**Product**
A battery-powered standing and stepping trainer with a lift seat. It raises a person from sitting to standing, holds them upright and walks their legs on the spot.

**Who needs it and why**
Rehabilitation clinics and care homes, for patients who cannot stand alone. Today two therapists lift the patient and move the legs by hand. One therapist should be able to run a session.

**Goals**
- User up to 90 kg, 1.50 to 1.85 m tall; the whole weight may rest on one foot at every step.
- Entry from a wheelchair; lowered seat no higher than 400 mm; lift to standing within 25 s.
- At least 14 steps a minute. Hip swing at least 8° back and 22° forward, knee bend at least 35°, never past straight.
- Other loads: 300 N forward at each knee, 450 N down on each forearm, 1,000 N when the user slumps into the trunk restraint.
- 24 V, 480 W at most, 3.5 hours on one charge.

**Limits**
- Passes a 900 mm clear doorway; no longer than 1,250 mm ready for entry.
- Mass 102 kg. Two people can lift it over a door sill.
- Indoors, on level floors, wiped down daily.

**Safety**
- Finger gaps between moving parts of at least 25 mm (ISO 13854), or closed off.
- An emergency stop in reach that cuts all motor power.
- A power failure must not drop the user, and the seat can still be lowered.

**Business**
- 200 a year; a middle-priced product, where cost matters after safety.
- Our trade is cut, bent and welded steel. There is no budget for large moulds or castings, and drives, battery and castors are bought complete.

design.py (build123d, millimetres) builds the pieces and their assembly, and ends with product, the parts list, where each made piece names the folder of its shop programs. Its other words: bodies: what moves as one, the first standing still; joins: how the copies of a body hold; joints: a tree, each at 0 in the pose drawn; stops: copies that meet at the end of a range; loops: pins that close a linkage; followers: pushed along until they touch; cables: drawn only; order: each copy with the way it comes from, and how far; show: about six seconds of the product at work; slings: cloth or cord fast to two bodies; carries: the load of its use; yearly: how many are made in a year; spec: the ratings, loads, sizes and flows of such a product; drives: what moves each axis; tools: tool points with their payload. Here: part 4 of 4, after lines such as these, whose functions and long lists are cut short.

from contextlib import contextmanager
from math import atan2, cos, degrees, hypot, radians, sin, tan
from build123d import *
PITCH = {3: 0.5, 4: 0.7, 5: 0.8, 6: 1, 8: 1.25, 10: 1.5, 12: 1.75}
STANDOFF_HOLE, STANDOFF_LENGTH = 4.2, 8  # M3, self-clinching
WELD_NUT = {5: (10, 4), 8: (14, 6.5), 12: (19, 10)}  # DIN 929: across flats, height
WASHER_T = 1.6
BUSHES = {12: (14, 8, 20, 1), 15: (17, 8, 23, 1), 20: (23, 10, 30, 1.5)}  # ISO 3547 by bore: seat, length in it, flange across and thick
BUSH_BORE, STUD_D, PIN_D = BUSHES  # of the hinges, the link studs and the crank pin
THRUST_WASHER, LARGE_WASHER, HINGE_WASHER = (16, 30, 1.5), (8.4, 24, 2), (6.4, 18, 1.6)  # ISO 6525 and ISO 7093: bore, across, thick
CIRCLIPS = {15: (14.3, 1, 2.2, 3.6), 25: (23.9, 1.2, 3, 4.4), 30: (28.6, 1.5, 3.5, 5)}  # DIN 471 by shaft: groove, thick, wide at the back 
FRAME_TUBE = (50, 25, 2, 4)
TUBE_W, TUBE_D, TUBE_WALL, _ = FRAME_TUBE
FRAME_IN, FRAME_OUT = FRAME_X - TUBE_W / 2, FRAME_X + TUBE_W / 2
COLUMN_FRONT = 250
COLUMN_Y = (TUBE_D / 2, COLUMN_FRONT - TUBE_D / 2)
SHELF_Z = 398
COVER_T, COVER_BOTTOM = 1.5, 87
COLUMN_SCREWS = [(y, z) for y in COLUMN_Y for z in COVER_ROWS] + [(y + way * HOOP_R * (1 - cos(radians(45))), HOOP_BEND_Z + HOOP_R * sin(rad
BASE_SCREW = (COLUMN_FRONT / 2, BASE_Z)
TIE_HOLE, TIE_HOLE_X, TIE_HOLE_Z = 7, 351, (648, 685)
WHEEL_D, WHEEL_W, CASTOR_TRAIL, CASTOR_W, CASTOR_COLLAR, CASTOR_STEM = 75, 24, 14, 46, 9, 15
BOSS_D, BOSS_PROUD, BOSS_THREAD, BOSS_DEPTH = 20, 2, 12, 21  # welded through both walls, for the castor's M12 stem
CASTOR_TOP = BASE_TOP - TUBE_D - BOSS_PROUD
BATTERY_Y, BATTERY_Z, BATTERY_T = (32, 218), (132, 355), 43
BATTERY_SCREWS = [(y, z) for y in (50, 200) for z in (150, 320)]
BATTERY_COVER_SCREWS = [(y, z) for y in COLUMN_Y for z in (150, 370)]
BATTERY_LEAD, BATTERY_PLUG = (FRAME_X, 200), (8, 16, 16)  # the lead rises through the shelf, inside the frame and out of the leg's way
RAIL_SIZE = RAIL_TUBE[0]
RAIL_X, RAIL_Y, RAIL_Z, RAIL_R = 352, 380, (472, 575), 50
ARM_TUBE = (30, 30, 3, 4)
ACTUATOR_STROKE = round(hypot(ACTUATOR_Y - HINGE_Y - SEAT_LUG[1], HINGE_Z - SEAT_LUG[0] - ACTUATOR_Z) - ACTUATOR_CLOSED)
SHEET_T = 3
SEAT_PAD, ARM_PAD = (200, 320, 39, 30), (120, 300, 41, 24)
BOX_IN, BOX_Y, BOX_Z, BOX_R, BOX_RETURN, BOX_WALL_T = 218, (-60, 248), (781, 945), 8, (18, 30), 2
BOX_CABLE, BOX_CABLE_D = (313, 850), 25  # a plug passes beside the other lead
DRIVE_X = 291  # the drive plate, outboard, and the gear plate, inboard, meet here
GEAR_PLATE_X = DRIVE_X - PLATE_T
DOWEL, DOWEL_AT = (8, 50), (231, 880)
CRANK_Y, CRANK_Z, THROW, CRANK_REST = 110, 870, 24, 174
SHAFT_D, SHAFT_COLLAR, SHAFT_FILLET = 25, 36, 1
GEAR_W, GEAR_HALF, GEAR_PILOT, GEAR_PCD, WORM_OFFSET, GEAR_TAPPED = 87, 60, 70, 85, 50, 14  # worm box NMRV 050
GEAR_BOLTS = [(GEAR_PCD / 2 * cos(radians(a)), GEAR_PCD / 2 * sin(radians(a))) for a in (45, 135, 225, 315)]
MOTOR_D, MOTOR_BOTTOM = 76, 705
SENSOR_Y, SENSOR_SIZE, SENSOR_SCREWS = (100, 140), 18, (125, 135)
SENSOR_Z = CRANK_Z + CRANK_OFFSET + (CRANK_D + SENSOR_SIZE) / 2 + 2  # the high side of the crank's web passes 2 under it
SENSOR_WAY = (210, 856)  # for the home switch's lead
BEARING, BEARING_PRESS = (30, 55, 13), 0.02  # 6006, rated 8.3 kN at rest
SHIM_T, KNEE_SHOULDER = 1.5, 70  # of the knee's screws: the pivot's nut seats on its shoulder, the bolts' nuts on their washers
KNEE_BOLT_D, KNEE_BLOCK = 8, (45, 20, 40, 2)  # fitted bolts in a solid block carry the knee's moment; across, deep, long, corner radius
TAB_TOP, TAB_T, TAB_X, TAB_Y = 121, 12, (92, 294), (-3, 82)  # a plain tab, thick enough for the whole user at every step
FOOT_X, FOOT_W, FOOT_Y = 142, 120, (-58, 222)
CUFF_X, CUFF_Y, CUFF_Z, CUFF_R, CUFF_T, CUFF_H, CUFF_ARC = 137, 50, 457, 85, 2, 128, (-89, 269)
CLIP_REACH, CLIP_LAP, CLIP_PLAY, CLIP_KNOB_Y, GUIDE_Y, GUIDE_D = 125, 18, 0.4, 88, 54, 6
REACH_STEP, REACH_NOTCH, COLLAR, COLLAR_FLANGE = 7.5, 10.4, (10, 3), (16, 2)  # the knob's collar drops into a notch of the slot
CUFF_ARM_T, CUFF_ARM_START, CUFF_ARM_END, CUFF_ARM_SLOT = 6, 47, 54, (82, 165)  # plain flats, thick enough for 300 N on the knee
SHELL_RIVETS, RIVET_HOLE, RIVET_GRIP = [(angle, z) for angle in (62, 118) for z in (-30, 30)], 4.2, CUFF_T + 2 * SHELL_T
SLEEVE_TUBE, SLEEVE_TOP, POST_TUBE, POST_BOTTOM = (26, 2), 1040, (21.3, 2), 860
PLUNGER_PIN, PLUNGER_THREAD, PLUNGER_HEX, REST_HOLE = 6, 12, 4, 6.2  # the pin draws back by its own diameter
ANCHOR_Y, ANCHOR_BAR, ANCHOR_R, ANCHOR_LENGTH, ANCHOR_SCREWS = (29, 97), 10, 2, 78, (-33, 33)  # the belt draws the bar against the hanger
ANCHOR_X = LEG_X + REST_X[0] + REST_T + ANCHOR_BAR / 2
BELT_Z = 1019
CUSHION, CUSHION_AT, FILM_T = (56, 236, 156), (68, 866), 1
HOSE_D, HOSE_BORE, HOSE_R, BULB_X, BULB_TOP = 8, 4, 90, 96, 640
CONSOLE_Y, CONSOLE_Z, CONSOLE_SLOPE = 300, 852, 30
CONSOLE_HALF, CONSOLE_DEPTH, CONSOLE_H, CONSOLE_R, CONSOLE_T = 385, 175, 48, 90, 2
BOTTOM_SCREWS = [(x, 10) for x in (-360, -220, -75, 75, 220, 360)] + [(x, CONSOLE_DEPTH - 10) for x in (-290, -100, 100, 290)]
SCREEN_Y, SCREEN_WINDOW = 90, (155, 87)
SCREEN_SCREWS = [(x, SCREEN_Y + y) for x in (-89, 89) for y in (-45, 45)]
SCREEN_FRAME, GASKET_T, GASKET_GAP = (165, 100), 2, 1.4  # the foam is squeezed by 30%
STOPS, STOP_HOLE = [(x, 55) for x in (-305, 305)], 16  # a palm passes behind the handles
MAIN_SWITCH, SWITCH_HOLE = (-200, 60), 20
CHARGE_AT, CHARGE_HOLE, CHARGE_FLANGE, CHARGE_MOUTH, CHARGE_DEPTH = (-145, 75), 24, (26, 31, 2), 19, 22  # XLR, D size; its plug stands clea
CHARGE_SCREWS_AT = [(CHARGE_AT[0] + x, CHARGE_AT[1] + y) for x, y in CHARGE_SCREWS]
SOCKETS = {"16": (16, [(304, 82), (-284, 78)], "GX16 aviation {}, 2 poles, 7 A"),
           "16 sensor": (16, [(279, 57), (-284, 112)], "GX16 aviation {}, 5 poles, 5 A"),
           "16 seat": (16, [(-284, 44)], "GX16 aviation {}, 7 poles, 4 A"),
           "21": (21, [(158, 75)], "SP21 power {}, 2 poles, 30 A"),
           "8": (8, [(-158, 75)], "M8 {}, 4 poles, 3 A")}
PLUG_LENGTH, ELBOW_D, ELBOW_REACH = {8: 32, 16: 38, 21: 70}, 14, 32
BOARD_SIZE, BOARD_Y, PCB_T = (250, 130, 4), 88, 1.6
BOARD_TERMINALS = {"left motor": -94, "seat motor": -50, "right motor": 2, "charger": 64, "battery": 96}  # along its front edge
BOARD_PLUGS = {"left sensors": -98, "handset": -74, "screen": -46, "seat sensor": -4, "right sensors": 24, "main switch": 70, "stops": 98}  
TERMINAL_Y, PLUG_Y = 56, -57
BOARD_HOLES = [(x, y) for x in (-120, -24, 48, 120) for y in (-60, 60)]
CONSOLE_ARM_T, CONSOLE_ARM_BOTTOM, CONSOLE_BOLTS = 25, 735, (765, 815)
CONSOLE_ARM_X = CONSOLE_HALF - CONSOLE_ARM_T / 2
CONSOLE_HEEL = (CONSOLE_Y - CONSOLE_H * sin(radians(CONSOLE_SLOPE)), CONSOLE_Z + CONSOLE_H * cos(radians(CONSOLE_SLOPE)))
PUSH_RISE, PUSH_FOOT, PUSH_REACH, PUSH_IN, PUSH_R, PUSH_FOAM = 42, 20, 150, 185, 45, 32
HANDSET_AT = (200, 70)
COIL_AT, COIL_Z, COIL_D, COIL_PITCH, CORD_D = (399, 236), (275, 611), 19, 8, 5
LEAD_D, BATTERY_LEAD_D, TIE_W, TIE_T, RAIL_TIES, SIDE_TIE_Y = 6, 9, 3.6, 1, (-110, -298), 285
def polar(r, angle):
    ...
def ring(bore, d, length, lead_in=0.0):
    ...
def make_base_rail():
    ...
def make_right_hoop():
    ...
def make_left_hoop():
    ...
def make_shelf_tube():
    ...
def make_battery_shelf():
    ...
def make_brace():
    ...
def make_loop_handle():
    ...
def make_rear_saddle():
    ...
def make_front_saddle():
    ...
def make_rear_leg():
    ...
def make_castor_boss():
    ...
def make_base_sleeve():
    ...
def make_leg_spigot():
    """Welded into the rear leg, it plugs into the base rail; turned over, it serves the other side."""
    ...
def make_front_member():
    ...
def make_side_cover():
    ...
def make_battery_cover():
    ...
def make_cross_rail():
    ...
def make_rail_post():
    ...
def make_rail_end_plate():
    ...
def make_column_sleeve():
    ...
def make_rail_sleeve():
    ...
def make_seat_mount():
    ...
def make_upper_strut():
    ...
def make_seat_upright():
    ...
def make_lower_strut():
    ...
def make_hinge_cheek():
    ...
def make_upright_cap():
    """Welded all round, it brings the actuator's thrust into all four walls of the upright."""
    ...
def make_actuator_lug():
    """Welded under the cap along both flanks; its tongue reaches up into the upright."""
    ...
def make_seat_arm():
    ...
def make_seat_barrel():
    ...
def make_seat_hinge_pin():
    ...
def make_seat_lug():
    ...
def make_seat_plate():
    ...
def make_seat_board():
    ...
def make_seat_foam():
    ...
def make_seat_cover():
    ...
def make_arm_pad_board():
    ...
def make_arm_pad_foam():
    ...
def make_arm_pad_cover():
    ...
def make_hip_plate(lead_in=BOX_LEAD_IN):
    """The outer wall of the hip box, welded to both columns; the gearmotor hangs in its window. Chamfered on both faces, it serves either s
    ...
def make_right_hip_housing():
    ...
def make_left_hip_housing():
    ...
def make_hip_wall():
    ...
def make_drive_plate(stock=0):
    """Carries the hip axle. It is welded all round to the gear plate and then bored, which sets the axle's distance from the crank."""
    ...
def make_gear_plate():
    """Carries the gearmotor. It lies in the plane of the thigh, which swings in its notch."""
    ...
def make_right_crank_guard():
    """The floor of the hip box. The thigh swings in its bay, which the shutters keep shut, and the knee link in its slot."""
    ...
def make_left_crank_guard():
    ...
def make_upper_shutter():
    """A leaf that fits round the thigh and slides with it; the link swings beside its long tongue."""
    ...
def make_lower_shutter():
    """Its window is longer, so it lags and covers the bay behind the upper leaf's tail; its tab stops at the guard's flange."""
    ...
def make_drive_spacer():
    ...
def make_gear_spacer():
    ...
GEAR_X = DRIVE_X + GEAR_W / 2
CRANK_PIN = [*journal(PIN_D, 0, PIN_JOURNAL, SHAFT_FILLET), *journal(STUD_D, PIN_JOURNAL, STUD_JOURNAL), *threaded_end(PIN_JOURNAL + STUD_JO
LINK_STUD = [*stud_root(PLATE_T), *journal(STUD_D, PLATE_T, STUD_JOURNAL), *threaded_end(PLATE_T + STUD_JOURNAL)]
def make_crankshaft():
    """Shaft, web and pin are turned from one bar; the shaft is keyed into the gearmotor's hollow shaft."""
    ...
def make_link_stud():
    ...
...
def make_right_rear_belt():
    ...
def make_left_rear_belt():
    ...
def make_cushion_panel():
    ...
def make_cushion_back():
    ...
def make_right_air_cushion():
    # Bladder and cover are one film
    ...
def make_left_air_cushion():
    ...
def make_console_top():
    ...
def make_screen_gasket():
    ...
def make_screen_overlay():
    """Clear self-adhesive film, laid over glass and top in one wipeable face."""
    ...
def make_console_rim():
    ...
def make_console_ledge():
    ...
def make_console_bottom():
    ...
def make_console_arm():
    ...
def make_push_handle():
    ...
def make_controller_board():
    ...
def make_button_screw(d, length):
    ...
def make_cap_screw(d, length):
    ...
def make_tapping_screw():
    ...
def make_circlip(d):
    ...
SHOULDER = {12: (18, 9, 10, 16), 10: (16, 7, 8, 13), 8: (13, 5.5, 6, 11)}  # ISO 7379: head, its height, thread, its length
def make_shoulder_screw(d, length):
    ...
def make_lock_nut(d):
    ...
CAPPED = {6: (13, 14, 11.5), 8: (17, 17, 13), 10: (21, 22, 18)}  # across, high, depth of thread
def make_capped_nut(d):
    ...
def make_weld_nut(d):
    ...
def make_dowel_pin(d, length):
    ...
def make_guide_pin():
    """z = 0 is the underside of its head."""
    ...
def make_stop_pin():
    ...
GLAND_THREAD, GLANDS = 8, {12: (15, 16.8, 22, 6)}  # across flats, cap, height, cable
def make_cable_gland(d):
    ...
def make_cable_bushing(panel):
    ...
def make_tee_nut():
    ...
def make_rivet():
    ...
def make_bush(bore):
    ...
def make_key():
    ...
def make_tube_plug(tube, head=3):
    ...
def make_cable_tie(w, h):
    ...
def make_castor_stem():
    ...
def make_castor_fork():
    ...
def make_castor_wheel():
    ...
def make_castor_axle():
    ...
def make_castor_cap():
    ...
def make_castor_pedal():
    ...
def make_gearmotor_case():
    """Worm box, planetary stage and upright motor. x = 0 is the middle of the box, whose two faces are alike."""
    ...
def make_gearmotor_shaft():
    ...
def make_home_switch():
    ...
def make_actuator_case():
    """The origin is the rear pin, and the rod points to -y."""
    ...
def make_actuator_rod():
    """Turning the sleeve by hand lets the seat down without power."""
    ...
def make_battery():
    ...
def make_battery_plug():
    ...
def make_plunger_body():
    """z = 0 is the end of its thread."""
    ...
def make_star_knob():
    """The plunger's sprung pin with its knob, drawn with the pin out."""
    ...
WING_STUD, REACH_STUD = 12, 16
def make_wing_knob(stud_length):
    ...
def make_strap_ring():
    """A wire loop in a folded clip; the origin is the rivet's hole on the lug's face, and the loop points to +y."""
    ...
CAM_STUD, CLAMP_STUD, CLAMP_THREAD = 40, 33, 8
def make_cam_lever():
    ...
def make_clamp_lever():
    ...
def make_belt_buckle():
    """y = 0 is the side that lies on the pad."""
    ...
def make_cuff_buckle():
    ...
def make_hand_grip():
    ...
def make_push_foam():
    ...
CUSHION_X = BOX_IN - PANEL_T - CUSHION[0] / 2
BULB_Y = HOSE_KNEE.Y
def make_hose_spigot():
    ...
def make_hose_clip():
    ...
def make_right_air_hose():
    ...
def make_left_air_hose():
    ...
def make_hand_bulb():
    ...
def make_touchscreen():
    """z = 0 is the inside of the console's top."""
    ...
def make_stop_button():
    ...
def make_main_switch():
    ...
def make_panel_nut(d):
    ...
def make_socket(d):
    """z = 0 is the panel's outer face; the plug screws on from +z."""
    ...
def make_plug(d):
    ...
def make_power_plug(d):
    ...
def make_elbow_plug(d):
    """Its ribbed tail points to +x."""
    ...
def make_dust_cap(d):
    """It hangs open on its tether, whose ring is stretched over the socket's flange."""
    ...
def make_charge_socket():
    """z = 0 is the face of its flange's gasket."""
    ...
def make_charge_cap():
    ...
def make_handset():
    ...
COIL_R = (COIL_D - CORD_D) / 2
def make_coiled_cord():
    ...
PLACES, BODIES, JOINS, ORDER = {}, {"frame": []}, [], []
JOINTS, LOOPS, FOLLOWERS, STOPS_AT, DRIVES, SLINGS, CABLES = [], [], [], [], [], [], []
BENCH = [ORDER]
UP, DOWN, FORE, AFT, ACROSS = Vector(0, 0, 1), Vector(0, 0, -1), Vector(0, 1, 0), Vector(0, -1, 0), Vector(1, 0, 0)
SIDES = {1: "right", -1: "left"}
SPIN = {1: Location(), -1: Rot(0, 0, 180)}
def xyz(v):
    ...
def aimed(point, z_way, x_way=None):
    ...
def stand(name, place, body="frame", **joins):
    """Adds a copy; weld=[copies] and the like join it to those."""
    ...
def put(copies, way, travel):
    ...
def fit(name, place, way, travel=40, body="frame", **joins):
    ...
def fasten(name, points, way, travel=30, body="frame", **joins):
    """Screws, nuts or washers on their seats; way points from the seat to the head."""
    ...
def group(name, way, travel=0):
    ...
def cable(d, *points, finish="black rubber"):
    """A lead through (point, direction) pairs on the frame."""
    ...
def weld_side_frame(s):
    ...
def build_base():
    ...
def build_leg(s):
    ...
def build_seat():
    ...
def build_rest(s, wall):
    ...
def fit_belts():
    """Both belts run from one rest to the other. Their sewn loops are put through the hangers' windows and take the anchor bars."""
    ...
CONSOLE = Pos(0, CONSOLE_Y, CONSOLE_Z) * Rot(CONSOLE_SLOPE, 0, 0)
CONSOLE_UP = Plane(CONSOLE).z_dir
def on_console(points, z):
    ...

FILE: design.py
def build_console():
    up, down, rise = CONSOLE_UP, -CONSOLE_UP, Vector(0, *polar(1, PUSH_RISE))
    with group("console", FORE, 60):
        top = fit("Console top", CONSOLE, up)
        rim = fit("Console rim", CONSOLE, down, 60, weld=[top])
        fit("Console ledge", CONSOLE, down, weld=[rim, top])
        handles = []
        for s in SIDES:
            arm = fit("Console arm", Pos(s * CONSOLE_ARM_X, 0, 0), AFT, weld=[top, rim])
            foot = Pos(s * CONSOLE_ARM_X, *CONSOLE_HEEL) * Rot(PUSH_RISE - 90, 0, 0) * Pos(0, -PUSH_FOOT, 0) * SPIN[s]
            handles.append((foot, fit("Push handle", foot, rise, weld=[arm])))
        for foot, handle in handles:
            BENCH[-1].append({"put": [stand("Push foam", foot, press=[handle])], "along": handle})
        put([stand("Standoff", aimed(p, down), press=[top]) for p in on_console(SCREEN_SCREWS, CONSOLE_H)], up, 15)
        fit("Screen gasket", CONSOLE * Pos(0, SCREEN_Y, CONSOLE_H - CONSOLE_T - GASKET_T), down, 60, glue=[top])  # closed-cell, self-adhesive
        screen = fit("Touchscreen", CONSOLE * Pos(0, SCREEN_Y, CONSOLE_H - CONSOLE_T), down, 60)
        fasten("Cap screw M3x6", on_console(SCREEN_SCREWS, CONSOLE_H - STANDOFF_LENGTH - PCB_T), down, 15)
        fit("Screen overlay", CONSOLE * Pos(0, SCREEN_Y, CONSOLE_H), up, 15, glue=[top, screen])
        fasten("Stop button", on_console(STOPS, CONSOLE_H), up, 35)
        fasten("Panel nut M16", on_console(STOPS, CONSOLE_H - CONSOLE_T), down, 35)
        fasten("Main switch", on_console([MAIN_SWITCH], CONSOLE_H), up, 20, snap=[top])
        inlet = fit("Charge socket", CONSOLE * Pos(*CHARGE_AT, CONSOLE_H), up, CHARGE_DEPTH + 5)
        fasten("Screw M3x10", on_console(CHARGE_SCREWS_AT, CONSOLE_H + CHARGE_FLANGE[2]), up, 15)
        put([stand("Lock nut M3", aimed(p, down, ACROSS)) for p in on_console(CHARGE_SCREWS_AT, CONSOLE_H - CONSOLE_T)], down, 15)
        fit("Charge cap", CONSOLE * Pos(*CHARGE_AT, CONSOLE_H + CHARGE_FLANGE[2]), up, 15, press=[inlet])
        with group("console bottom", down, 50):
            bottom, posts = fit("Console bottom", CONSOLE, up), [(x, BOARD_Y + y) for x, y in BOARD_HOLES]
            put([stand("Standoff", aimed(p, up), press=[bottom]) for p in on_console(posts, 0)], down, 15)
            fit("Controller board", CONSOLE * Pos(0, BOARD_Y, STANDOFF_LENGTH), up)
            fasten("Cap screw M3x6", on_console(posts, STANDOFF_LENGTH + PCB_T), up, 15)
            for kind, (d, places, _) in SOCKETS.items():
                fasten(f"Socket {kind}", on_console(places, 0), down, 15)
                fasten(f"Panel nut M{d}", on_console(places, COVER_T), up, 15)
        fasten("Screw M4x10", on_console(BOTTOM_SCREWS, 0), down, 15)
    for s in SIDES:
        fasten("Screw M8x60", [(s * CONSOLE_ARM_X, COLUMN_FRONT + CONSOLE_ARM_T, z) for z in CONSOLE_BOLTS], FORE, 65)
        fasten("Lock nut M8", [(s * CONSOLE_ARM_X, COLUMN_FRONT - TUBE_D, z) for z in CONSOLE_BOLTS], AFT, 12)
    fit("Dust cap", aimed(on_console(SOCKETS["21"][1], 0)[0], down, ACROSS), down, 15, press=["Socket 21-1"])
    for kind, (_, places, _) in SOCKETS.items():
        put([stand(f"Plug {kind}", aimed(p, down, -ACROSS)) for p in on_console(places, 0)], down, 15)
    fit("Handset", CONSOLE * Pos(*HANDSET_AT, CONSOLE_H), up, 15, magnet=[top])


def fit_battery():
    for way in (UP, DOWN):
        fasten("Shelf bushing", [Vector(*BATTERY_LEAD, SHELF_Z) + way * (TUBE_D / 2)], way, 15, snap=["Battery shelf-1"])
    with group("battery", -ACROSS, 50):
        fit("Battery cover", Pos(FRAME_IN, 0, 0), UP)
        pack = fit("Battery", Pos(FRAME_IN, 0, 0), ACROSS)
        fasten("Screw M5x8", [(FRAME_IN - COVER_T, y, z) for y, z in BATTERY_SCREWS], -ACROSS, 15)
    fasten("Tapping screw", [(FRAME_IN - COVER_T, y, z) for y, z in BATTERY_COVER_SCREWS], -ACROSS, 15)
    fit("Battery plug", Pos(*BATTERY_LEAD, BATTERY_Z[1]), UP, 10, press=[pack])


COLUMN_TIE = (TIE_HOLE_X - FRAME_IN - 0.5, TUBE_D + BATTERY_LEAD_D + 0.5)  # inside it; it passes through the column's hole
TIED_X, TIE_SLACK = FRAME_IN + COLUMN_TIE[0] / 2 - 0.2, (LEAD_D + 0.5) / 2


def close_up():
    for s in SIDES:
        out = ACROSS * s
        fit("Side cover", Pos(s * (FRAME_OUT + COVER_T / 2), 0, 0), out, 20)
        fasten("Tapping screw", [(s * (FRAME_OUT + COVER_T), y, z) for y, z in (*COLUMN_SCREWS, BASE_SCREW)], out, 15)
    for x in RAIL_TIES:
        fit("Cable tie", Pos(x, RAIL_Y, RAIL_Z[0] - TIE_SLACK) * Rot(0, 90, 0), "tied", tie=["Cross rail-1"])
    fit("Cable tie", Pos(TIE_SLACK - RAIL_X, SIDE_TIE_Y, RAIL_Z[0]) * Rot(90, 0, 0), "tied", tie=["Cross rail-1"])
    for s, side in SIDES.items():
        fit("Column tie", Pos(s * TIED_X, COLUMN_Y[1] - s * BATTERY_LEAD_D / 2, TIE_HOLE_Z[0]), "tied", tie=[f"{side.title()} hoop-1"])
    fit("Coiled cord", Pos(*COIL_AT, COIL_Z[0]), ACROSS, 30)


for side_sign in SIDES:
    weld_side_frame(side_sign)
build_base()
fit_battery()
HIP_WALLS = {s: build_leg(s) for s in SIDES}
ACTUATOR, SEAT_DECK = build_seat()
build_console()
for side_sign in SIDES:
    build_rest(side_sign, HIP_WALLS[side_sign])
fit_belts()
close_up()

# ================= Wiring
# Rails: the battery gives 24 V, 20 A at most, through its own fuse and protection, the XT60 plug, the 2 x 2.5 mm2 lead, the SP21 plug and the board's 20 A fuse.
#   Charging: 29.8 V, 2 A, at the capped XLR socket on the console's top, through the board's 4 A fuse and a diode that leaves the socket dead; no plug is undone for it.
#   The charger's plug joins pin 3 to minus, which holds the first relay open, so the machine can't run on its charger.
#   Control rail: 24 V, 1 A, through its fuse and the main switch, for the relays' coils, the home switches and the converter.
#   Motor rail: 24 V, 20 A, behind two relays in series; each coil has its own contact in both stop buttons. The first relay charges the rail through 47 ohms,
#   the second then bridges the resistor. The controller measures behind each, finds a welded one before it starts, and must close both anew after a stop.
#   Logic rail: 5 V, 1 A, from the board's converter, for controller, touchscreen, handset and Hall encoders.
# Each bridge has an 8 A fuse, an interlock between its diagonals, and a comparator that chops it just under 7 A without the controller.
# Each gearmotor (6 A, 7 A peak): its own full bridge and a 2 x 1 mm2 lead on a two-pole GX16 plug. Its worm is the brake.
# Each Hall encoder and home switch (24 V, 10 mA): a controller input and one five-core lead on a five-pole GX16 plug, which branches in the hip box.
# Seat actuator (5 A): the third bridge and a lead on a seven-pole GX16 plug, two poles to each motor core and three to its Hall encoder, tied along column and rail.
#   Its end switches cut its own motor. Without power, the sleeve on its rod lets the seat down by hand.
# Touchscreen: serial lead inside the console. Handset: coiled cord on the M8 plug. No lead crosses a leg joint.
def socket_at(kind, n=0):
    return SOCKETS[kind][1][n]


def plug_end(kind, n=0):
    return on_console([socket_at(kind, n)], -PLUG_LENGTH[SOCKETS[kind][0]])[0], -CONSOLE_UP


def inside_console(d, *points):
    cable(d, *[((CONSOLE * Pos(*p)).position, Plane(CONSOLE).from_local_coords(way) - CONSOLE.position) for p, way in points])


def wire_leg(s, n):
    x, z, motor_y = BOX_CABLE[0], BOX_CABLE[1], CRANK_Y + WORM_OFFSET
    side = lambda *rows: [((s * px, py, pz), (s * wx, wy, wz)) for (px, py, pz), (wx, wy, wz) in rows]
    cable(LEAD_D, plug_end("16", n), *side(((298, 358, 806), (0.1, -1, 0)), ((x, BOX_Y[1] + 12, z - 3), AFT), ((x, BOX_Y[1] - 14, z - 3), AFT), ((x, 206, 815), DOWN),
          ((324, 205, 690), DOWN), ((338, 194, 610), (0.2, 0, -1)), ((346, 190, 490), DOWN), ((346, 165, 460), AFT), ((346, 140, 490), UP), ((GEAR_X, motor_y, MOTOR_BOTTOM - GLANDS[12][2]), UP),
          ((GEAR_X, motor_y, MOTOR_BOTTOM + GLAND_THREAD + 1), UP)))
    cable(4, plug_end("16 sensor", n), *side(((284, 346, 815), (0.2, -1, -0.2)), ((x, BOX_Y[1] + 12, z + 4), AFT), ((x, BOX_Y[1] - 14, z + 4), AFT), ((x, 206, 880), (0, -1, 1)), ((x, CRANK_Y + 72, 885), AFT)))
    cable(3, *side(((x + 6, CRANK_Y + 72, SENSOR_WAY[1]), FORE), ((DRIVE_X, *SENSOR_WAY), -ACROSS), ((GEAR_PLATE_X - 5, SENSOR_WAY[0] - 3, 872), UP), ((GEAR_PLATE_X - 4, 175, SENSOR_Z), AFT),
          ((GEAR_PLATE_X - SENSOR_SIZE / 2, SENSOR_Y[1], SENSOR_Z), AFT)))


wire_leg(1, 0)
wire_leg(-1, 1)
UNDER_RAIL = RAIL_Z[0] - RAIL_SIZE / 2 - TIE_SLACK
CABLES.append({"d": LEAD_D, "finish": "black rubber", "through": [["frame", xyz(p), xyz(Vector(way).normalized())] for p, way in (
    plug_end("16 seat"), ((-305, 340, 770), (-0.4, -1, -0.6)), ((-TIED_X, COLUMN_FRONT + TIE_SLACK + 2, TIE_HOLE_Z[0]), DOWN), ((-328, 264, 600), DOWN), ((-328, 260, 510), DOWN),
    ((RAIL_SIZE / 2 + TIE_SLACK - RAIL_X, SIDE_TIE_Y, RAIL_Z[0]), FORE), ((-325, 335, UNDER_RAIL - 4), FORE),
    ((RAIL_TIES[1], RAIL_Y, UNDER_RAIL), ACROSS), ((RAIL_TIES[0], RAIL_Y, UNDER_RAIL), ACROSS), ((-62, 345, 385), (0.2, -0.6, -1)))]
    + [["actuator", xyz((ACTUATOR * Pos(-29, -56, -95)).position), xyz(ACROSS)]]})
cable(BATTERY_LEAD_D, ((*BATTERY_LEAD, BATTERY_Z[1] + BATTERY_PLUG[2]), UP), ((*BATTERY_LEAD, SHELF_Z + TUBE_D), UP), ((TIED_X + 4, 205, 590), UP),
      ((TIED_X, COLUMN_FRONT - TUBE_D - BATTERY_LEAD_D / 2 - 0.25, TIE_HOLE_Z[0]), UP), ((330, 224, 700), (-0.3, 0.4, 1)), ((314, 270, 728), (-0.4, 1, 0.1)), ((275, 345, 735), (-0.7, 1, 0.2)),
      ((190, 415, 780), (-0.6, 0.1, 1)), (plug_end("21")[0], CONSOLE_UP))
cable(4, ((CONSOLE * Pos(HANDSET_AT[0], HANDSET_AT[1] - 40, CONSOLE_H + 8)).position, (0, *polar(-1, CONSOLE_SLOPE))), ((344, 262, 926), (0.4, -0.2, 1)), ((378, 262, 945), (1, 0, -0.3)),
      ((COIL_AT[0], 258, 880), DOWN), ((COIL_AT[0] + COIL_R, COIL_AT[1] + 12, COIL_Z[1] + 30), DOWN), ((COIL_AT[0] + COIL_R, COIL_AT[1], COIL_Z[1]), (0, -1, -1)), finish="white rubber")
ELBOW_END = plug_end("8")[0] + CONSOLE_UP * (ELBOW_D / 2) - ACROSS * ELBOW_REACH
cable(4, ((COIL_AT[0] + COIL_R, COIL_AT[1], COIL_Z[0]), (0, -1, -2)), ((COIL_AT[0], 250, 236), FORE), ((COIL_AT[0] - 3, 272, 260), UP), ((COIL_AT[0] - 3, 266, 330), UP), ((COIL_AT[0] - 3, 266, 660), UP), ((350, 330, 735), (-1, 0.5, 0.4)),
      ((0, 410, 845), -ACROSS), (ELBOW_END + FORE * 32, -ACROSS), (ELBOW_END + Vector(-16, 16, 0), AFT), (ELBOW_END, ACROSS), finish="white rubber")
BOARD_TOP = STANDOFF_LENGTH + PCB_T
for name, (x, y), height in (("right motor", socket_at("16"), 24), ("left motor", socket_at("16", 1), 24), ("seat motor", socket_at("16 seat"), 31), ("battery", socket_at("21"), 31)):
    hand, to = 1 if x > 0 else -1, BOARD_TERMINALS[name]
    inside_console(4, ((x, y, 9), UP), ((x - hand * 22, y + 12, height + 3), (-hand, 0.5, 0)), ((to + hand * 25, 164, height), (-hand, 0, 0)), ((to, BOARD_Y + TERMINAL_Y + 5, BOARD_TOP + 5), AFT))
for name, (x, y), height in (("right sensors", socket_at("16 sensor"), 24), ("left sensors", socket_at("16 sensor", 1), 22), ("handset", socket_at("8"), 28), ("seat sensor", socket_at("16 seat"), 36)):
    hand, to = 1 if x > 0 else -1, BOARD_PLUGS[name]
    inside_console(3, ((x, y, 9), UP), ((x - hand * 20, y - 8, height), (-hand, -0.3, 0)), ((to + hand * 25, 26, height), (-hand, 0, 0)), ((to, BOARD_Y + PLUG_Y, BOARD_TOP + 7), (0, 1, -1)))
inside_console(4, ((*CHARGE_AT, CONSOLE_H - CHARGE_DEPTH), DOWN), ((CHARGE_AT[0], CHARGE_AT[1] + 20, 12), FORE), ((-120, 168, 36), ACROSS), ((BOARD_TERMINALS["charger"] - 25, 168, 36), ACROSS),
               ((BOARD_TERMINALS["charger"], BOARD_Y + TERMINAL_Y + 5, BOARD_TOP + 5), AFT))
inside_console(3, ((BOARD_PLUGS["screen"], BOARD_Y + PLUG_Y, BOARD_TOP + 7), UP), ((BOARD_PLUGS["screen"], BOARD_Y + PLUG_Y + 6, CONSOLE_H - CONSOLE_T - 11), UP))
inside_console(3, ((BOARD_PLUGS["main switch"], BOARD_Y + PLUG_Y, BOARD_TOP + 7), (-1, -0.3, 1)), ((20, 12, 36), -ACROSS), ((-120, 12, 36), -ACROSS), ((-180, 48, 20), (-1, 0.6, 0)), ((*MAIN_SWITCH, CONSOLE_H - 14), UP))
inside_console(3, ((BOARD_PLUGS["stops"], BOARD_Y + PLUG_Y, BOARD_TOP + 7), (1, 0, 1)), ((130, 40, 32), ACROSS), ((STOPS[1][0], STOPS[1][1] - 7, 28), FORE))
inside_console(3, ((STOPS[1][0], STOPS[1][1] + 7, 28), FORE), ((240, 155, 40), -ACROSS), ((-240, 155, 40), -ACROSS), ((STOPS[0][0], STOPS[0][1] + 7, 28), AFT))
inside_console(3, ((STOPS[0][0], STOPS[0][1] - 7, 28), AFT), ((-240, 16, 30), ACROSS), ((40, 16, 30), ACROSS), ((BOARD_PLUGS["stops"], BOARD_Y + PLUG_Y, BOARD_TOP + 7), (0, 1, -1)))

# ================= The pieces
STEEL, S355, WHITE, ZINC, CLOTH = "mild steel S235", "structural steel S355", "white paint", "zinc steel", "#141416 fabric"


def made(material, finish, *names, **more):
    return {name: {"folder": name.lower().replace(" ", "_"), "material": material, "finish": finish, **more} for name in names}


def unit(bought, material, finish, grams, *threads, **more):
    return {"bought": bought, "material": material, "finish": finish, "grams": grams, **({"threads": list(threads)} if threads else {}), **more}


def thread(male, d, start, end, pitch=None):
    ends = [(0, 0, e) if isinstance(e, (int, float)) else e for e in (start, end)]
    return {"male": male, "d": d, "pitch": pitch or PITCH[d], "from": xyz(ends[0]), "to": xyz(ends[1])}


def shoulder_screw(d, length, grams, finish="blackened steel"):
    _, _, size, tail = SHOULDER[d]
    return unit(f"shoulder screw ISO 7379 {d} x {length}, M{size}", "alloy steel 42CrMo4", finish, grams, thread(True, size, -length, -length - tail))


def dry_bush(bore, grams):
    seat, length, _, t = BUSHES[bore]
    return unit(f"flanged composite dry bush {bore} x {seat} x {length + t:g}, PTFE lined", "phosphor bronze", "bronze", grams)


GEARMOTOR = "worm gear motor NMRV 050, 24 V 100 W, 8 rpm, 50 N m, hollow shaft 25 x 92 mm, 4.8 kN radial, self-locking, with Hall encoder"
PLUNGER = "index plunger M12x1.5, pin 6, travel 6, with rest position and star knob 32"
HIP_BEARING = "ball bearing 6006-2RS C3, 30 x 55 x 13"
ACTUATOR_NAME = "electric linear actuator 24 V, 6000 N, 5 mm/s, stroke 100, self-locking, with manual lowering, end switches and Hall encoder"
CASTOR = "medical swivel castor 75 x 24, M12 x 15 stem, 80 kg, with brake pedal at the rear"
SOCKET_LOOKS = {16: ("brass C360", "chrome"), 21: ("PA6", "black plastic"), 8: ("PA6", "white plastic")}
PIECES = {
    **made(STEEL, WHITE, "Base rail", "Right hoop", "Left hoop", "Shelf tube", "Battery shelf", "Brace", "Loop handle", "Rear saddle", "Front saddle", "Rear leg", "Leg spigot", "Front member",
           "Side cover", "Battery cover", "Cross rail", "Rail post", "Rail end plate", "Column sleeve", "Rail sleeve", "Seat mount", "Seat upright", "Upper strut", "Lower strut", "Hinge cheek", "Upright cap", "Actuator lug",
           "Castor boss", "Base sleeve", "Knee block", "Cuff sleeve", "Cuff lap", "Shell hook", "Right crank guard", "Left crank guard",
           "Seat barrel", "Seat lug", "Seat plate", "Hip plate", "Right hip housing", "Left hip housing", "Hip wall", "Knee link", "Hip hub", "Thigh", "Thigh lug",
           "Knee barrel", "Outer knee plate", "Shank", "Shank slider", "Foot tab", "Footplate", "Cuff clip", "Cuff shell", "Inner cuff shell",
           "Post flange", "Post sleeve", "Rest post", "Right rest plate", "Left rest plate", "Grip post", "Console top", "Console rim", "Console ledge", "Console bottom",
           "Console arm", "Push handle", "Seat arm"),
    **made(STEEL, WHITE, "Cuff arm", threads=[thread(False, 6, (CLIP_X - CUFF_ARM_T, CLIP_KNOB_Y, 0), (CLIP_X, CLIP_KNOB_Y, 0))]),
    **made(STEEL, "black paint", "Belt anchor"),
    **made(STEEL, ZINC, "Drive spacer", "Gear spacer", "Knee shim"),
    **made(STEEL, ZINC, "Index collar", threads=[thread(False, 6, 0, COLLAR[1] + COLLAR_FLANGE[1])]),
    **made(S355, WHITE, "Inner knee plate"),
    **made(S355, ZINC, "Drive plate", "Gear plate", "Hip rod", "Rod stud"),
    **made(S355, ZINC, "Link stud", threads=[thread(True, 8, LINK_STUD[-4][1], LINK_STUD[-1][1])]),
    **made("steel C45", ZINC, "Crankshaft", threads=[thread(True, 8, (-THROW, 0, -CRANK_PIN[-4][1]), (-THROW, 0, -CRANK_PIN[-1][1]))]),
    **made("steel C45", ZINC, "Seat hinge pin"),
    **made("steel C45", "blackened steel", "Hip axle"),
    **made("acetal (POM)", "white plastic", "Lower shutter", "Upper shutter"),
    **made("PET", "clear", "Screen overlay", flexible=True),
    **made("foam", "black rubber", "Screen gasket"),
    **made("plywood", "plywood", "Seat board", "Arm pad board"),
    **made("foam", "grey foam", "Seat foam", "Arm pad foam"),
    **made("leather", "#3a3a3e leather", "Seat cover", "Arm pad cover"),  # vinyl leathercloth
    **made("foam", CLOTH, "Cuff lining", "Knee pad", "Trunk pad foam", "Cushion panel"),
    **made("fabric", CLOTH, "Cuff", "Cuff flap", "Trunk pad cover", "Foot strap", "Fixed cuff strap", "Pull cuff strap", "Right keeper", "Left keeper", "Belt loop", "Front belt", "Right rear belt", "Left rear belt",
           "Cuff binding", "Belt binding"),
    **made("PVC", "#1c1c1f plastic", "Right air cushion", "Left air cushion", "Cushion back", flexible=True),
    **made("FR4", "green", "Controller board"),
    # Screws in tapped holes and the castors' stems go in with medium threadlocker
    **{f"Screw M{d}x{n}": {"bought": f"ISO7380 M{d}x{n}", "finish": "stainless steel"} for d, n in ((3, 10), (4, 8), (4, 10), (5, 8), (5, 12), (5, 16), (6, 12), (6, 16), (6, 45), (6, 65), (8, 20), (8, 45), (8, 60))},
    **{f"Cap screw M{d}x{n}": {"bought": f"ISO4762 M{d}x{n}"} for d, n in ((3, 6), (3, 25), (8, 55))},
    **{f"Lock nut M{d}": {"bought": f"ISO10511 M{d}"} for d in (3, 6, 8)},
    **{f"Capped nut M{d}": unit(f"nylon-insert nut M{d} with white cover cap", STEEL, "white plastic", grams, thread(False, d, 0, CAPPED[d][2])) for d, grams in ((6, 3), (8, 6), (10, 12))},
    **{f"Weld nut M{d}": unit(f"weld nut DIN 929 M{d}", STEEL, WHITE, grams, thread(False, d, 0, WELD_NUT[d][1])) for d, grams in ((5, 2), (8, 5))},
    "Weld nut M12": unit("weld nut DIN 929 M12 x 1.5", STEEL, WHITE, 14, thread(False, PLUNGER_THREAD, 0, WELD_NUT[PLUNGER_THREAD][1], 1.5)),
    "Tapping screw": {"bought": "TAPPING 4.2x9.5"},
    **{f"Cable gland M{d}": {"bought": f"GLAND M{d}", "finish": "black plastic"} for d in GLANDS},
    **{f"Washer M{d}": {"bought": f"ISO7089 M{d}"} for d in (6, 8)},
    "Large washer": unit("large washer ISO 7093 M8, 8.4 x 24 x 2", STEEL, ZINC, 6),
    "Hinge washer": unit("large washer ISO 7093 M6, 6.4 x 18 x 1.6", STEEL, ZINC, 3),
    "Thrust washer": unit("composite thrust washer ISO 6525, 16 x 30 x 1.5, PTFE faced", "phosphor bronze", "bronze", 6),
    **{f"Circlip {d}": unit(f"shaft circlip DIN 471 {d} x {t}, groove {groove} x {t + 0.1:g}", "spring steel", "blackened steel", round(d * t / 15, 1)) for d, (groove, t, _, _) in CIRCLIPS.items()},
    "Rivet": {"bought": f"RIVET 4x{RIVET_GRIP}"},
    "Standoff": {"bought": "STANDOFF M3x8"},
    "Bearing inner ring": unit(HIP_BEARING, "bearing steel 100Cr6", "steel", 40),
    "Bearing outer ring": unit(HIP_BEARING, "bearing steel 100Cr6", "steel", 80),
    "Knee screw": shoulder_screw(BUSH_BORE, KNEE_SHOULDER, 86),
    "Actuator screw": shoulder_screw(10, 25, 29),
    "Knee bolt": shoulder_screw(KNEE_BOLT_D, KNEE_SHOULDER, 35, ZINC),
    "Guide pin": unit("headed pin ISO 2341 A 6 x 12", STEEL, WHITE, 4),
    "Locating pin": {"bought": "ISO2338 8x50"},
    "Stop pin": unit("slotted spring pin ISO 8752 5 x 26", "spring steel", "steel", 2.5),
    "Hose clip": unit("crimp ring for an 8 mm hose, 5 wide", "stainless steel 304", "blackened steel", 0.5),
    "Tee nut": unit("tee nut M6 x 9, four prongs, steel", STEEL, ZINC, 4, thread(False, 6, -7.7, 1.3)),
    "Bush": dry_bush(BUSH_BORE, 4),
    "Link bush": dry_bush(STUD_D, 5),
    "Pin bush": dry_bush(PIN_D, 12),
    "Key": unit("parallel key DIN 6885 A 8 x 7 x 63", "steel C45", "steel", 27),
    "Leg plug": unit("ribbed tube plug 50 x 25", "HDPE", "#d8d8d8 plastic", 7),
    "Post plug": unit("ribbed tube plug 21.3", "HDPE", "#d8d8d8 plastic", 2),
    "Arm plug": unit("ribbed tube plug 30 x 30", "HDPE", "#d8d8d8 plastic", 5),
    **{name: unit(f"split snap bushing for a 25 mm hole, {t} mm panel", "PA6", "black plastic", 1) for name, t in (("Cable bushing", SHEET_T), ("Shelf bushing", TUBE_WALL))},
    "Cable tie": unit("cable tie 3.6 x 200", "PA6", "black plastic", 1, flexible=True),
    "Column tie": unit("cable tie 3.6 x 140", "PA6", "black plastic", 0.7, flexible=True),
    "Castor stem": unit(CASTOR, STEEL, "#8e9094 plastic", 70, thread(True, BOSS_THREAD, CASTOR_TOP, CASTOR_TOP + CASTOR_STEM)),
    "Castor fork": unit(CASTOR, "PA6", "#ececec plastic", 130),
    "Castor wheel": unit(CASTOR, "PA6", "#55575c plastic", 105),
    "Castor axle": unit(CASTOR, STEEL, "#6c6e73 plastic", 25),
    "Castor cap": unit(CASTOR, "PA6", "#6c6e73 plastic", 0.2),
    "Castor pedal": unit(CASTOR, "PA6", "#6c6e73 plastic", 12),
    "Gearmotor case": unit(GEARMOTOR, "aluminium A380", "#55565a paint", 6100, thread(False, 12, (0, WORM_OFFSET, MOTOR_BOTTOM - CRANK_Z), (0, WORM_OFFSET, MOTOR_BOTTOM - CRANK_Z + GLAND_THREAD + 1), 1.5),
                           *[thread(False, 8, (s * GEAR_W / 2, y, z), (s * (GEAR_W / 2 - GEAR_TAPPED), y, z)) for s in SIDES for y, z in GEAR_BOLTS]),
    "Gearmotor shaft": unit(GEARMOTOR, "steel C45", "steel", 500),
    "Home switch": unit("inductive proximity switch, block 18 x 18, 24 V PNP, 5 mm", "PBT-GF30", "black plastic", 30),
    "Actuator case": unit(ACTUATOR_NAME, "PA6-GF30", "#26272a plastic", 2000),
    "Actuator rod": unit(ACTUATOR_NAME, "stainless steel 304", "stainless steel", 450),
    "Battery": unit("lithium-ion battery 24 V 20 Ah, 30 A, in a hard case, with fuse, protection, thermistor and XT60 socket", "ABS", "black plastic", 3400,
                    *[thread(False, 5, (0, y, z), (9, y, z)) for y, z in BATTERY_SCREWS]),
    "Battery plug": unit("XT60 plug with hood, 2 poles, 30 A", "PA6", "black plastic", 5),
    "Plunger body": unit(PLUNGER, STEEL, ZINC, 12, thread(True, PLUNGER_THREAD, 0, WELD_NUT[PLUNGER_THREAD][1], 1.5)),
    "Star knob": unit(PLUNGER, "hardened shaft steel", "black plastic", 18),
    "Wing knob": unit("wing knob M6 x 12", "PA6", "black plastic", 10, thread(True, 6, 0, -WING_STUD)),
    "Reach knob": unit("wing knob M6 x 16", "PA6", "black plastic", 11, thread(True, 6, 0, -REACH_STUD)),
    "Strap ring": unit("rectangular wire loop 50 with riveting clip", "stainless steel 304", "stainless steel", 13),
    "Cam lever": unit("quick-release cam lever M6 x 40, lever 104", "zinc", "black paint", 55, thread(True, 6, -CAM_STUD / 2, -CAM_STUD)),
    "Clamp lever": unit("quick-release cam lever M8 x 33, lever 42", "zinc", "black paint", 45, thread(True, 8, CLAMP_THREAD - CLAMP_STUD, -CLAMP_STUD)),
    "Belt buckle": unit("side-release buckle 50", "acetal (POM)", "#1e1e21 plastic", 28),
    "Cuff buckle": unit("quick-release strap buckle 30, aluminium", "aluminium 7075-T6", "#2a2a2d paint", 35),
    "Hand grip": unit("closed foam grip 22 x 32 x 120", "foam", "black rubber", 25),
    "Push foam": unit("closed foam grip 22 x 32 x 220", "foam", "black rubber", 40),
    "Hose spigot": unit("weld-on barbed spigot for a 4 mm hose, soft PVC", "PVC", "black plastic", 0.5),
    **{f"{side.title()} air hose": unit("rubber air hose 8 x 4", "rubber", "black rubber", 12, tube=HOSE_D) for side in SIDES.values()},
    "Hand bulb": unit("inflation bulb with check valve and release screw", "rubber", "black rubber", 32),
    "Touchscreen": unit("7 inch capacitive touchscreen, serial, 5 V 3 W", "glass", "#101418 plastic", 260),
    "Stop button": unit("emergency stop button 16 mm, 30 mm head, twist release, 2 NC, 24 V 3 A, IP65 with panel seal", "PC", "#d0201c plastic", 22, thread(True, STOP_HOLE, 0, -10, 1)),
    "Main switch": unit("snap-in main switch with round rocker, 20 mm, 24 V 6 A, IP65 with panel seal", "PA6", "black plastic", 5),
    "Charge socket": unit("XLR panel socket, D size, 3 poles, 16 A, IP65 with flange gasket, 5000 matings", "zinc", "black paint", 30),
    "Charge cap": unit("rubber sealing cap for XLR, D size", "rubber", "black rubber", 3),
    "Dust cap": unit("tethered rubber dust cap for SP21", "rubber", "black rubber", 3),
    "Handset": unit("wired handset, six keys, 5 V, with magnet back", "ABS", "white plastic", 70),
    "Coiled cord": unit("coiled cord, four cores", "TPE", "#e4e2dc plastic", 110),
    **{f"Socket {kind}": unit(name.format("panel socket"), *SOCKET_LOOKS[d], {8: 2, 16: 16, 21: 12}[d], thread(True, d, 0, -9, 1), thread(True, d, 2, 7, 1)) for kind, (d, _, name) in SOCKETS.items()},
    **{f"Plug {kind}": unit(name.format("plug"), *SOCKET_LOOKS[d], {8: 3, 16: 24, 21: 26}[d], thread(False, d, 2, 7, 1)) for kind, (d, _, name) in SOCKETS.items()},
    **{f"Panel nut M{d}": unit(f"panel nut M{d} x 1", "brass C360", "chrome", grams, thread(False, d, 0, 3, 1)) for d, grams in ((8, 1), (16, 3), (21, 4))},
}


def copies(name, part):
    return [place * part for place in PLACES[name]]


if __name__ == "__main__":
    assembly = Compound(children=[
        *copies("Base rail", make_base_rail()),  # Base rail
        *copies("Right hoop", make_right_hoop()),  # Right hoop
        *copies("Column sleeve", make_column_sleeve()),  # Column sleeve
        *copies("Shelf tube", make_shelf_tube()),  # Shelf tube
        *copies("Battery shelf", make_battery_shelf()),  # Battery shelf
        *copies("Brace", make_brace()),  # Brace
        *copies("Rear saddle", make_rear_saddle()),  # Rear saddle
        *copies("Loop handle", make_loop_handle()),  # Loop handle
        *copies("Hip plate", make_hip_plate()),  # Hip plate
        *copies("Castor boss", make_castor_boss()),  # Castor boss
        *copies("Base sleeve", make_base_sleeve()),  # Base sleeve
        *copies("Left hoop", make_left_hoop()),  # Left hoop
        *copies("Front member", make_front_member()),  # Front member
        *copies("Front saddle", make_front_saddle()),  # Front saddle
        *copies("Cross rail", make_cross_rail()),  # Cross rail
        *copies("Rail post", make_rail_post()),  # Rail post
        *copies("Rail sleeve", make_rail_sleeve()),  # Rail sleeve
        *copies("Rail end plate", make_rail_end_plate()),  # Rail end plate
        *copies("Screw M6x65", make_button_screw(6, 65)),  # Screw M6x65
        *copies("Capped nut M6", make_capped_nut(6)),  # Capped nut M6
        *copies("Screw M8x45", make_button_screw(8, 45)),  # Screw M8x45
        *copies("Lock nut M8", make_lock_nut(8)),  # Lock nut M8
        *copies("Rear leg", make_rear_leg()),  # Rear leg
        *copies("Leg spigot", make_leg_spigot()),  # Leg spigot
        *copies("Leg plug", make_tube_plug(FRAME_TUBE)),  # Leg plug
        *copies("Screw M6x16", make_button_screw(6, 16)),  # Screw M6x16
        *copies("Castor stem", make_castor_stem()),  # Castor stem
        *copies("Castor fork", make_castor_fork()),  # Castor fork
        *copies("Castor axle", make_castor_axle()),  # Castor axle
        *copies("Castor wheel", make_castor_wheel()),  # Castor wheel
        *copies("Castor cap", make_castor_cap()),  # Castor cap
        *copies("Castor pedal", make_castor_pedal()),  # Castor pedal
        *copies("Battery cover", make_battery_cover()),  # Battery cover
        *copies("Battery", make_battery()),  # Battery
        *copies("Screw M5x8", make_button_screw(5, 8)),  # Screw M5x8
        *copies("Battery plug", make_battery_plug()),  # Battery plug
        *copies("Tapping screw", make_tapping_screw()),  # Tapping screw
        *copies("Drive spacer", make_drive_spacer()),  # Drive spacer
        *copies("Drive plate", make_drive_plate()),  # Drive plate
        *copies("Gear plate", make_gear_plate()),  # Gear plate
        *copies("Gear spacer", make_gear_spacer()),  # Gear spacer
        *copies("Locating pin", make_dowel_pin(*DOWEL)),  # Locating pin
        *copies("Gearmotor case", make_gearmotor_case()),  # Gearmotor case
        *copies("Gearmotor shaft", make_gearmotor_shaft()),  # Gearmotor shaft
        *copies("Cable gland M12", make_cable_gland(12)),  # Cable gland M12
        *copies("Screw M8x20", make_button_screw(8, 20)),  # Screw M8x20
        *copies("Home switch", make_home_switch()),  # Home switch
        *copies("Cap screw M3x25", make_cap_screw(3, 25)),  # Cap screw M3x25
        *copies("Key", make_key()),  # Key
        *copies("Crankshaft", make_crankshaft()),  # Crankshaft
        *copies("Circlip 25", make_circlip(SHAFT_D)),  # Circlip 25
        *copies("Hip axle", make_hip_axle()),  # Hip axle
        *copies("Thigh", make_thigh()),  # Thigh
        *copies("Hip hub", make_hip_hub()),  # Hip hub
        *copies("Knee barrel", make_knee_barrel()),  # Knee barrel
        *copies("Thigh lug", make_thigh_lug()),  # Thigh lug
        *copies("Link stud", make_link_stud()),  # Link stud
        *copies("Rod stud", make_rod_stud()),  # Rod stud
        *copies("Circlip 15", make_circlip(STUD_D)),  # Circlip 15
        *copies("Bearing outer ring", ring(39.6, *BEARING[1:], 1)),  # Bearing outer ring
        *copies("Bearing inner ring", ring(BEARING[0], 39, BEARING[2], 1)),  # Bearing inner ring
        *copies("Circlip 30", make_circlip(BEARING[0])),  # Circlip 30
        *copies("Bush", make_bush(BUSH_BORE)),  # Bush
        *copies("Link bush", make_bush(STUD_D)),  # Link bush
        *copies("Pin bush", make_bush(PIN_D)),  # Pin bush
        *copies("Thrust washer", ring(*THRUST_WASHER)),  # Thrust washer
        *copies("Large washer", ring(*LARGE_WASHER)),  # Large washer
        *copies("Hip rod", make_hip_rod()),  # Hip rod
        *copies("Washer M6", ring(6.4, 12, WASHER_T)),  # Washer M6
        *copies("Washer M8", ring(8.4, 16, WASHER_T)),  # Washer M8
        *copies("Knee link", make_knee_link()),  # Knee link
        *copies("Lower shutter", make_lower_shutter()),  # Lower shutter
        *copies("Upper shutter", make_upper_shutter()),  # Upper shutter
        *copies("Right crank guard", make_right_crank_guard()),  # Right crank guard
        *copies("Screw M4x8", make_button_screw(4, 8)),  # Screw M4x8
        *copies("Screw M4x10", make_button_screw(4, 10)),  # Screw M4x10
        *copies("Shank", make_shank()),  # Shank
        *copies("Weld nut M8", make_weld_nut(8)),  # Weld nut M8
        *copies("Knee block", make_knee_block()),  # Knee block
        *copies("Cuff sleeve", make_cuff_sleeve()),  # Cuff sleeve
        *copies("Foot tab", make_foot_tab()),  # Foot tab
        *copies("Shank slider", make_shank_slider()),  # Shank slider
        *copies("Footplate", make_footplate()),  # Footplate
        *copies("Strap ring", make_strap_ring()),  # Strap ring
        *copies("Foot strap", make_foot_strap()),  # Foot strap
        *copies("Clamp lever", make_clamp_lever()),  # Clamp lever
        *copies("Knee shim", make_knee_shim()),  # Knee shim
        *copies("Outer knee plate", make_outer_knee_plate()),  # Outer knee plate
        *copies("Inner knee plate", make_inner_knee_plate()),  # Inner knee plate
        *copies("Knee bolt", make_shoulder_screw(KNEE_BOLT_D, KNEE_SHOULDER)),  # Knee bolt
        *copies("Knee screw", make_shoulder_screw(BUSH_BORE, KNEE_SHOULDER)),  # Knee screw

        *copies("Capped nut M10", make_capped_nut(10)),  # Capped nut M10
        *copies("Capped nut M8", make_capped_nut(8)),  # Capped nut M8
        *copies("Cuff clip", make_cuff_clip()),  # Cuff clip
        *copies("Cuff lap", make_cuff_lap()),  # Cuff lap
        *copies("Cam lever", make_cam_lever()),  # Cam lever
        *copies("Lock nut M6", make_lock_nut(6)),  # Lock nut M6
        *copies("Cuff arm", make_cuff_arm()),  # Cuff arm
        *copies("Guide pin", make_guide_pin()),  # Guide pin
        *copies("Reach knob", make_wing_knob(REACH_STUD)),  # Reach knob
        *copies("Index collar", make_index_collar()),  # Index collar
        *copies("Wing knob", make_wing_knob(WING_STUD)),  # Wing knob
        *copies("Cuff shell", make_cuff_shell()),  # Cuff shell
        *copies("Shell hook", make_shell_hook()),  # Shell hook
        *copies("Cuff", make_cuff()),  # Cuff
        *copies("Inner cuff shell", make_inner_cuff_shell()),  # Inner cuff shell
        *copies("Rivet", make_rivet()),  # Rivet
        *copies("Cuff binding", make_cuff_binding()),  # Cuff binding
        *copies("Cuff lining", make_cuff_lining()),  # Cuff lining
        *copies("Knee pad", make_knee_pad()),  # Knee pad
        *copies("Cuff flap", make_cuff_flap()),  # Cuff flap
        *copies("Cuff buckle", make_cuff_buckle()),  # Cuff buckle
        *copies("Fixed cuff strap", make_fixed_cuff_strap()),  # Fixed cuff strap
        *copies("Pull cuff strap", make_pull_cuff_strap()),  # Pull cuff strap
        *copies("Cap screw M8x55", make_cap_screw(8, 55)),  # Cap screw M8x55
        *copies("Right hip housing", make_right_hip_housing()),  # Right hip housing
        *copies("Hip wall", make_hip_wall()),  # Hip wall
        *copies("Weld nut M5", make_weld_nut(5)),  # Weld nut M5
        *copies("Cable bushing", make_cable_bushing(SHEET_T)),  # Cable bushing
        *copies("Shelf bushing", make_cable_bushing(TUBE_WALL)),  # Shelf bushing
        *copies("Left crank guard", make_left_crank_guard()),  # Left crank guard
        *copies("Left hip housing", make_left_hip_housing()),  # Left hip housing
        *copies("Seat upright", make_seat_upright()),  # Seat upright
        *copies("Upright cap", make_upright_cap()),  # Upright cap
        *copies("Actuator lug", make_actuator_lug()),  # Actuator lug
        *copies("Upper strut", make_upper_strut()),  # Upper strut
        *copies("Lower strut", make_lower_strut()),  # Lower strut
        *copies("Seat mount", make_seat_mount()),  # Seat mount
        *copies("Hinge cheek", make_hinge_cheek()),  # Hinge cheek
        *copies("Screw M6x45", make_button_screw(6, 45)),  # Screw M6x45
        *copies("Seat arm", make_seat_arm()),  # Seat arm
        *copies("Seat barrel", make_seat_barrel()),  # Seat barrel
        *copies("Seat lug", make_seat_lug()),  # Seat lug
        *copies("Seat plate", make_seat_plate()),  # Seat plate
        *copies("Arm plug", make_tube_plug(ARM_TUBE)),  # Arm plug
        *copies("Seat board", make_seat_board()),  # Seat board
        *copies("Tee nut", make_tee_nut()),  # Tee nut
        *copies("Seat foam", make_seat_foam()),  # Seat foam
        *copies("Seat cover", make_seat_cover()),  # Seat cover
        *copies("Screw M6x12", make_button_screw(6, 12)),  # Screw M6x12
        *copies("Seat hinge pin", make_seat_hinge_pin()),  # Seat hinge pin
        *copies("Hinge washer", ring(*HINGE_WASHER)),  # Hinge washer
        *copies("Actuator case", make_actuator_case()),  # Actuator case
        *copies("Actuator rod", make_actuator_rod()),  # Actuator rod
        *copies("Actuator screw", make_shoulder_screw(10, 25)),  # Actuator screw
        *copies("Console top", make_console_top()),  # Console top
        *copies("Console rim", make_console_rim()),  # Console rim
        *copies("Console ledge", make_console_ledge()),  # Console ledge
        *copies("Console arm", make_console_arm()),  # Console arm
        *copies("Push handle", make_push_handle()),  # Push handle
        *copies("Push foam", make_push_foam()),  # Push foam
        *copies("Standoff", ring(3, STANDOFF_HOLE, STANDOFF_LENGTH)),  # Standoff
        *copies("Screen gasket", make_screen_gasket()),  # Screen gasket
        *copies("Touchscreen", make_touchscreen()),  # Touchscreen
        *copies("Screen overlay", make_screen_overlay()),  # Screen overlay
        *copies("Cap screw M3x6", make_cap_screw(3, 6)),  # Cap screw M3x6
        *copies("Stop button", make_stop_button()),  # Stop button
        *copies("Main switch", make_main_switch()),  # Main switch
        *copies("Charge socket", make_charge_socket()),  # Charge socket
        *copies("Charge cap", make_charge_cap()),  # Charge cap
        *copies("Screw M3x10", make_button_screw(3, 10)),  # Screw M3x10
        *copies("Lock nut M3", make_lock_nut(3)),  # Lock nut M3
        *copies("Panel nut M16", make_panel_nut(16)),  # Panel nut M16
        *copies("Console bottom", make_console_bottom()),  # Console bottom
        *copies("Controller board", make_controller_board()),  # Controller board
        *copies("Socket 16", make_socket(16)),  # Socket 16
        *copies("Socket 16 sensor", make_socket(16)),  # Socket 16 sensor
        *copies("Socket 16 seat", make_socket(16)),  # Socket 16 seat
        *copies("Socket 21", make_socket(21)),  # Socket 21
        *copies("Panel nut M21", make_panel_nut(21)),  # Panel nut M21
        *copies("Socket 8", make_socket(8)),  # Socket 8
        *copies("Panel nut M8", make_panel_nut(8)),  # Panel nut M8
        *copies("Screw M8x60", make_button_screw(8, 60)),  # Screw M8x60
        *copies("Plug 16", make_plug(16)),  # Plug 16
        *copies("Plug 16 sensor", make_plug(16)),  # Plug 16 sensor
        *copies("Plug 16 seat", make_plug(16)),  # Plug 16 seat
        *copies("Plug 21", make_power_plug(21)),  # Plug 21
        *copies("Dust cap", make_dust_cap(21)),  # Dust cap
        *copies("Plug 8", make_elbow_plug(8)),  # Plug 8
        *copies("Handset", make_handset()),  # Handset
        *copies("Post flange", make_post_flange()),  # Post flange
        *copies("Post sleeve", make_post_sleeve()),  # Post sleeve
        *copies("Weld nut M12", make_weld_nut(PLUNGER_THREAD)),  # Weld nut M12
        *copies("Screw M5x12", make_button_screw(5, 12)),  # Screw M5x12
        *copies("Right rest plate", make_right_rest_plate()),  # Right rest plate
        *copies("Rest post", make_rest_post()),  # Rest post
        *copies("Stop pin", make_stop_pin()),  # Stop pin
        *copies("Post plug", make_tube_plug(POST_TUBE, 2)),  # Post plug
        *copies("Grip post", make_grip_post()),  # Grip post
        *copies("Hand grip", make_hand_grip()),  # Hand grip
        *copies("Arm pad board", make_arm_pad_board()),  # Arm pad board
        *copies("Arm pad foam", make_arm_pad_foam()),  # Arm pad foam
        *copies("Arm pad cover", make_arm_pad_cover()),  # Arm pad cover
        *copies("Plunger body", make_plunger_body()),  # Plunger body
        *copies("Star knob", make_star_knob()),  # Star knob
        *copies("Cushion panel", make_cushion_panel()),  # Cushion panel
        *copies("Cushion back", make_cushion_back()),  # Cushion back
        *copies("Right air cushion", make_right_air_cushion()),  # Right air cushion
        *copies("Hose spigot", make_hose_spigot()),  # Hose spigot
        *copies("Right air hose", make_right_air_hose()),  # Right air hose
        *copies("Hose clip", make_hose_clip()),  # Hose clip
        *copies("Hand bulb", make_hand_bulb()),  # Hand bulb
        *copies("Left rest plate", make_left_rest_plate()),  # Left rest plate
        *copies("Left air cushion", make_left_air_cushion()),  # Left air cushion
        *copies("Left air hose", make_left_air_hose()),  # Left air hose
        *copies("Trunk pad cover", make_trunk_pad_cover()),  # Trunk pad cover
        *copies("Trunk pad foam", make_trunk_pad_foam()),  # Trunk pad foam
        *copies("Front belt", make_front_belt()),  # Front belt
        *copies("Belt binding", make_belt_binding()),  # Belt binding
        *copies("Right keeper", make_right_keeper()),  # Right keeper
        *copies("Left keeper", make_left_keeper()),  # Left keeper
        *copies("Belt loop", make_belt_loop()),  # Belt loop
        *copies("Belt buckle", make_belt_buckle()),  # Belt buckle
        *copies("Right rear belt", make_right_rear_belt()),  # Right rear belt
        *copies("Left rear belt", make_left_rear_belt()),  # Left rear belt
        *copies("Belt anchor", make_belt_anchor()),  # Belt anchor
        *copies("Screw M5x16", make_button_screw(5, 16)),  # Screw M5x16
        *copies("Side cover", make_side_cover()),  # Side cover
        *copies("Cable tie", make_cable_tie(RAIL_SIZE + LEAD_D + 0.5, RAIL_SIZE)),  # Cable tie
        *copies("Column tie", make_cable_tie(*COLUMN_TIE)),  # Column tie
        *copies("Coiled cord", make_coiled_cord()),  # Coiled cord
    ])

product = {
    "name": "Standing gait rehabilitation frame",
    "yearly": 200,
    "pieces": PIECES,
    "bodies": BODIES,
    "joins": JOINS,
    "joints": JOINTS,
    "loops": LOOPS,
    "followers": FOLLOWERS,
    "stops": STOPS_AT,
    "slings": SLINGS,
    "drives": DRIVES,
    "tools": [{"on": "Seat cover-1", "at": xyz(SEAT_DECK.position + UP * SEAT_PAD[2]), "payload_kg": 90},
              *[{"on": f"Footplate-{n}", "at": [s * FOOT_X, CUFF_Y, TAB_TOP + SHEET_T], "payload_kg": 45} for n, s in enumerate(SIDES, 1)]],
    "cables": CABLES,
    "order": ORDER,
    "carries": [{"on": ["Seat cover-1"], "newtons": 900}, {"on": ["Footplate-1", "Footplate-2"], "newtons": 900}],
    "show": [{"move": {"seat lift": ACTUATOR_STROKE}, "seconds": 2},
             {"move": {"right crank": 180}, "seconds": 0.9, "steady": True},
             {"move": {"right crank": 900, "left crank": 720}, "seconds": 3.6, "steady": True},
             {"move": {"right crank": 1080}, "seconds": 0.9, "steady": True}],
    "spec": {"size": [780, None, 1200], "grams": 102000, "volts": 24, "watts": 480, "run_hours": 3.5,
             "loads": [{"on": "Cuff shell-1", "newtons": 300, "way": xyz(FORE)}, {"on": "Arm pad board-1", "newtons": 450, "way": xyz(DOWN)},
                       {"on": "Belt anchor-1", "newtons": 1000, "way": xyz(-ACROSS), "at": [ANCHOR_X + ANCHOR_BAR / 2, ANCHOR_Y[0], BELT_Z]}],  # 90 kg slumping into a belt
             "flows": [{"of": "air", "bar": 0.2, "in": [s * BULB_X, BULB_Y, BULB_TOP - 40], "out": [s * CUSHION_X, *CUSHION_AT], "bore": 2} for s in SIDES]},
}
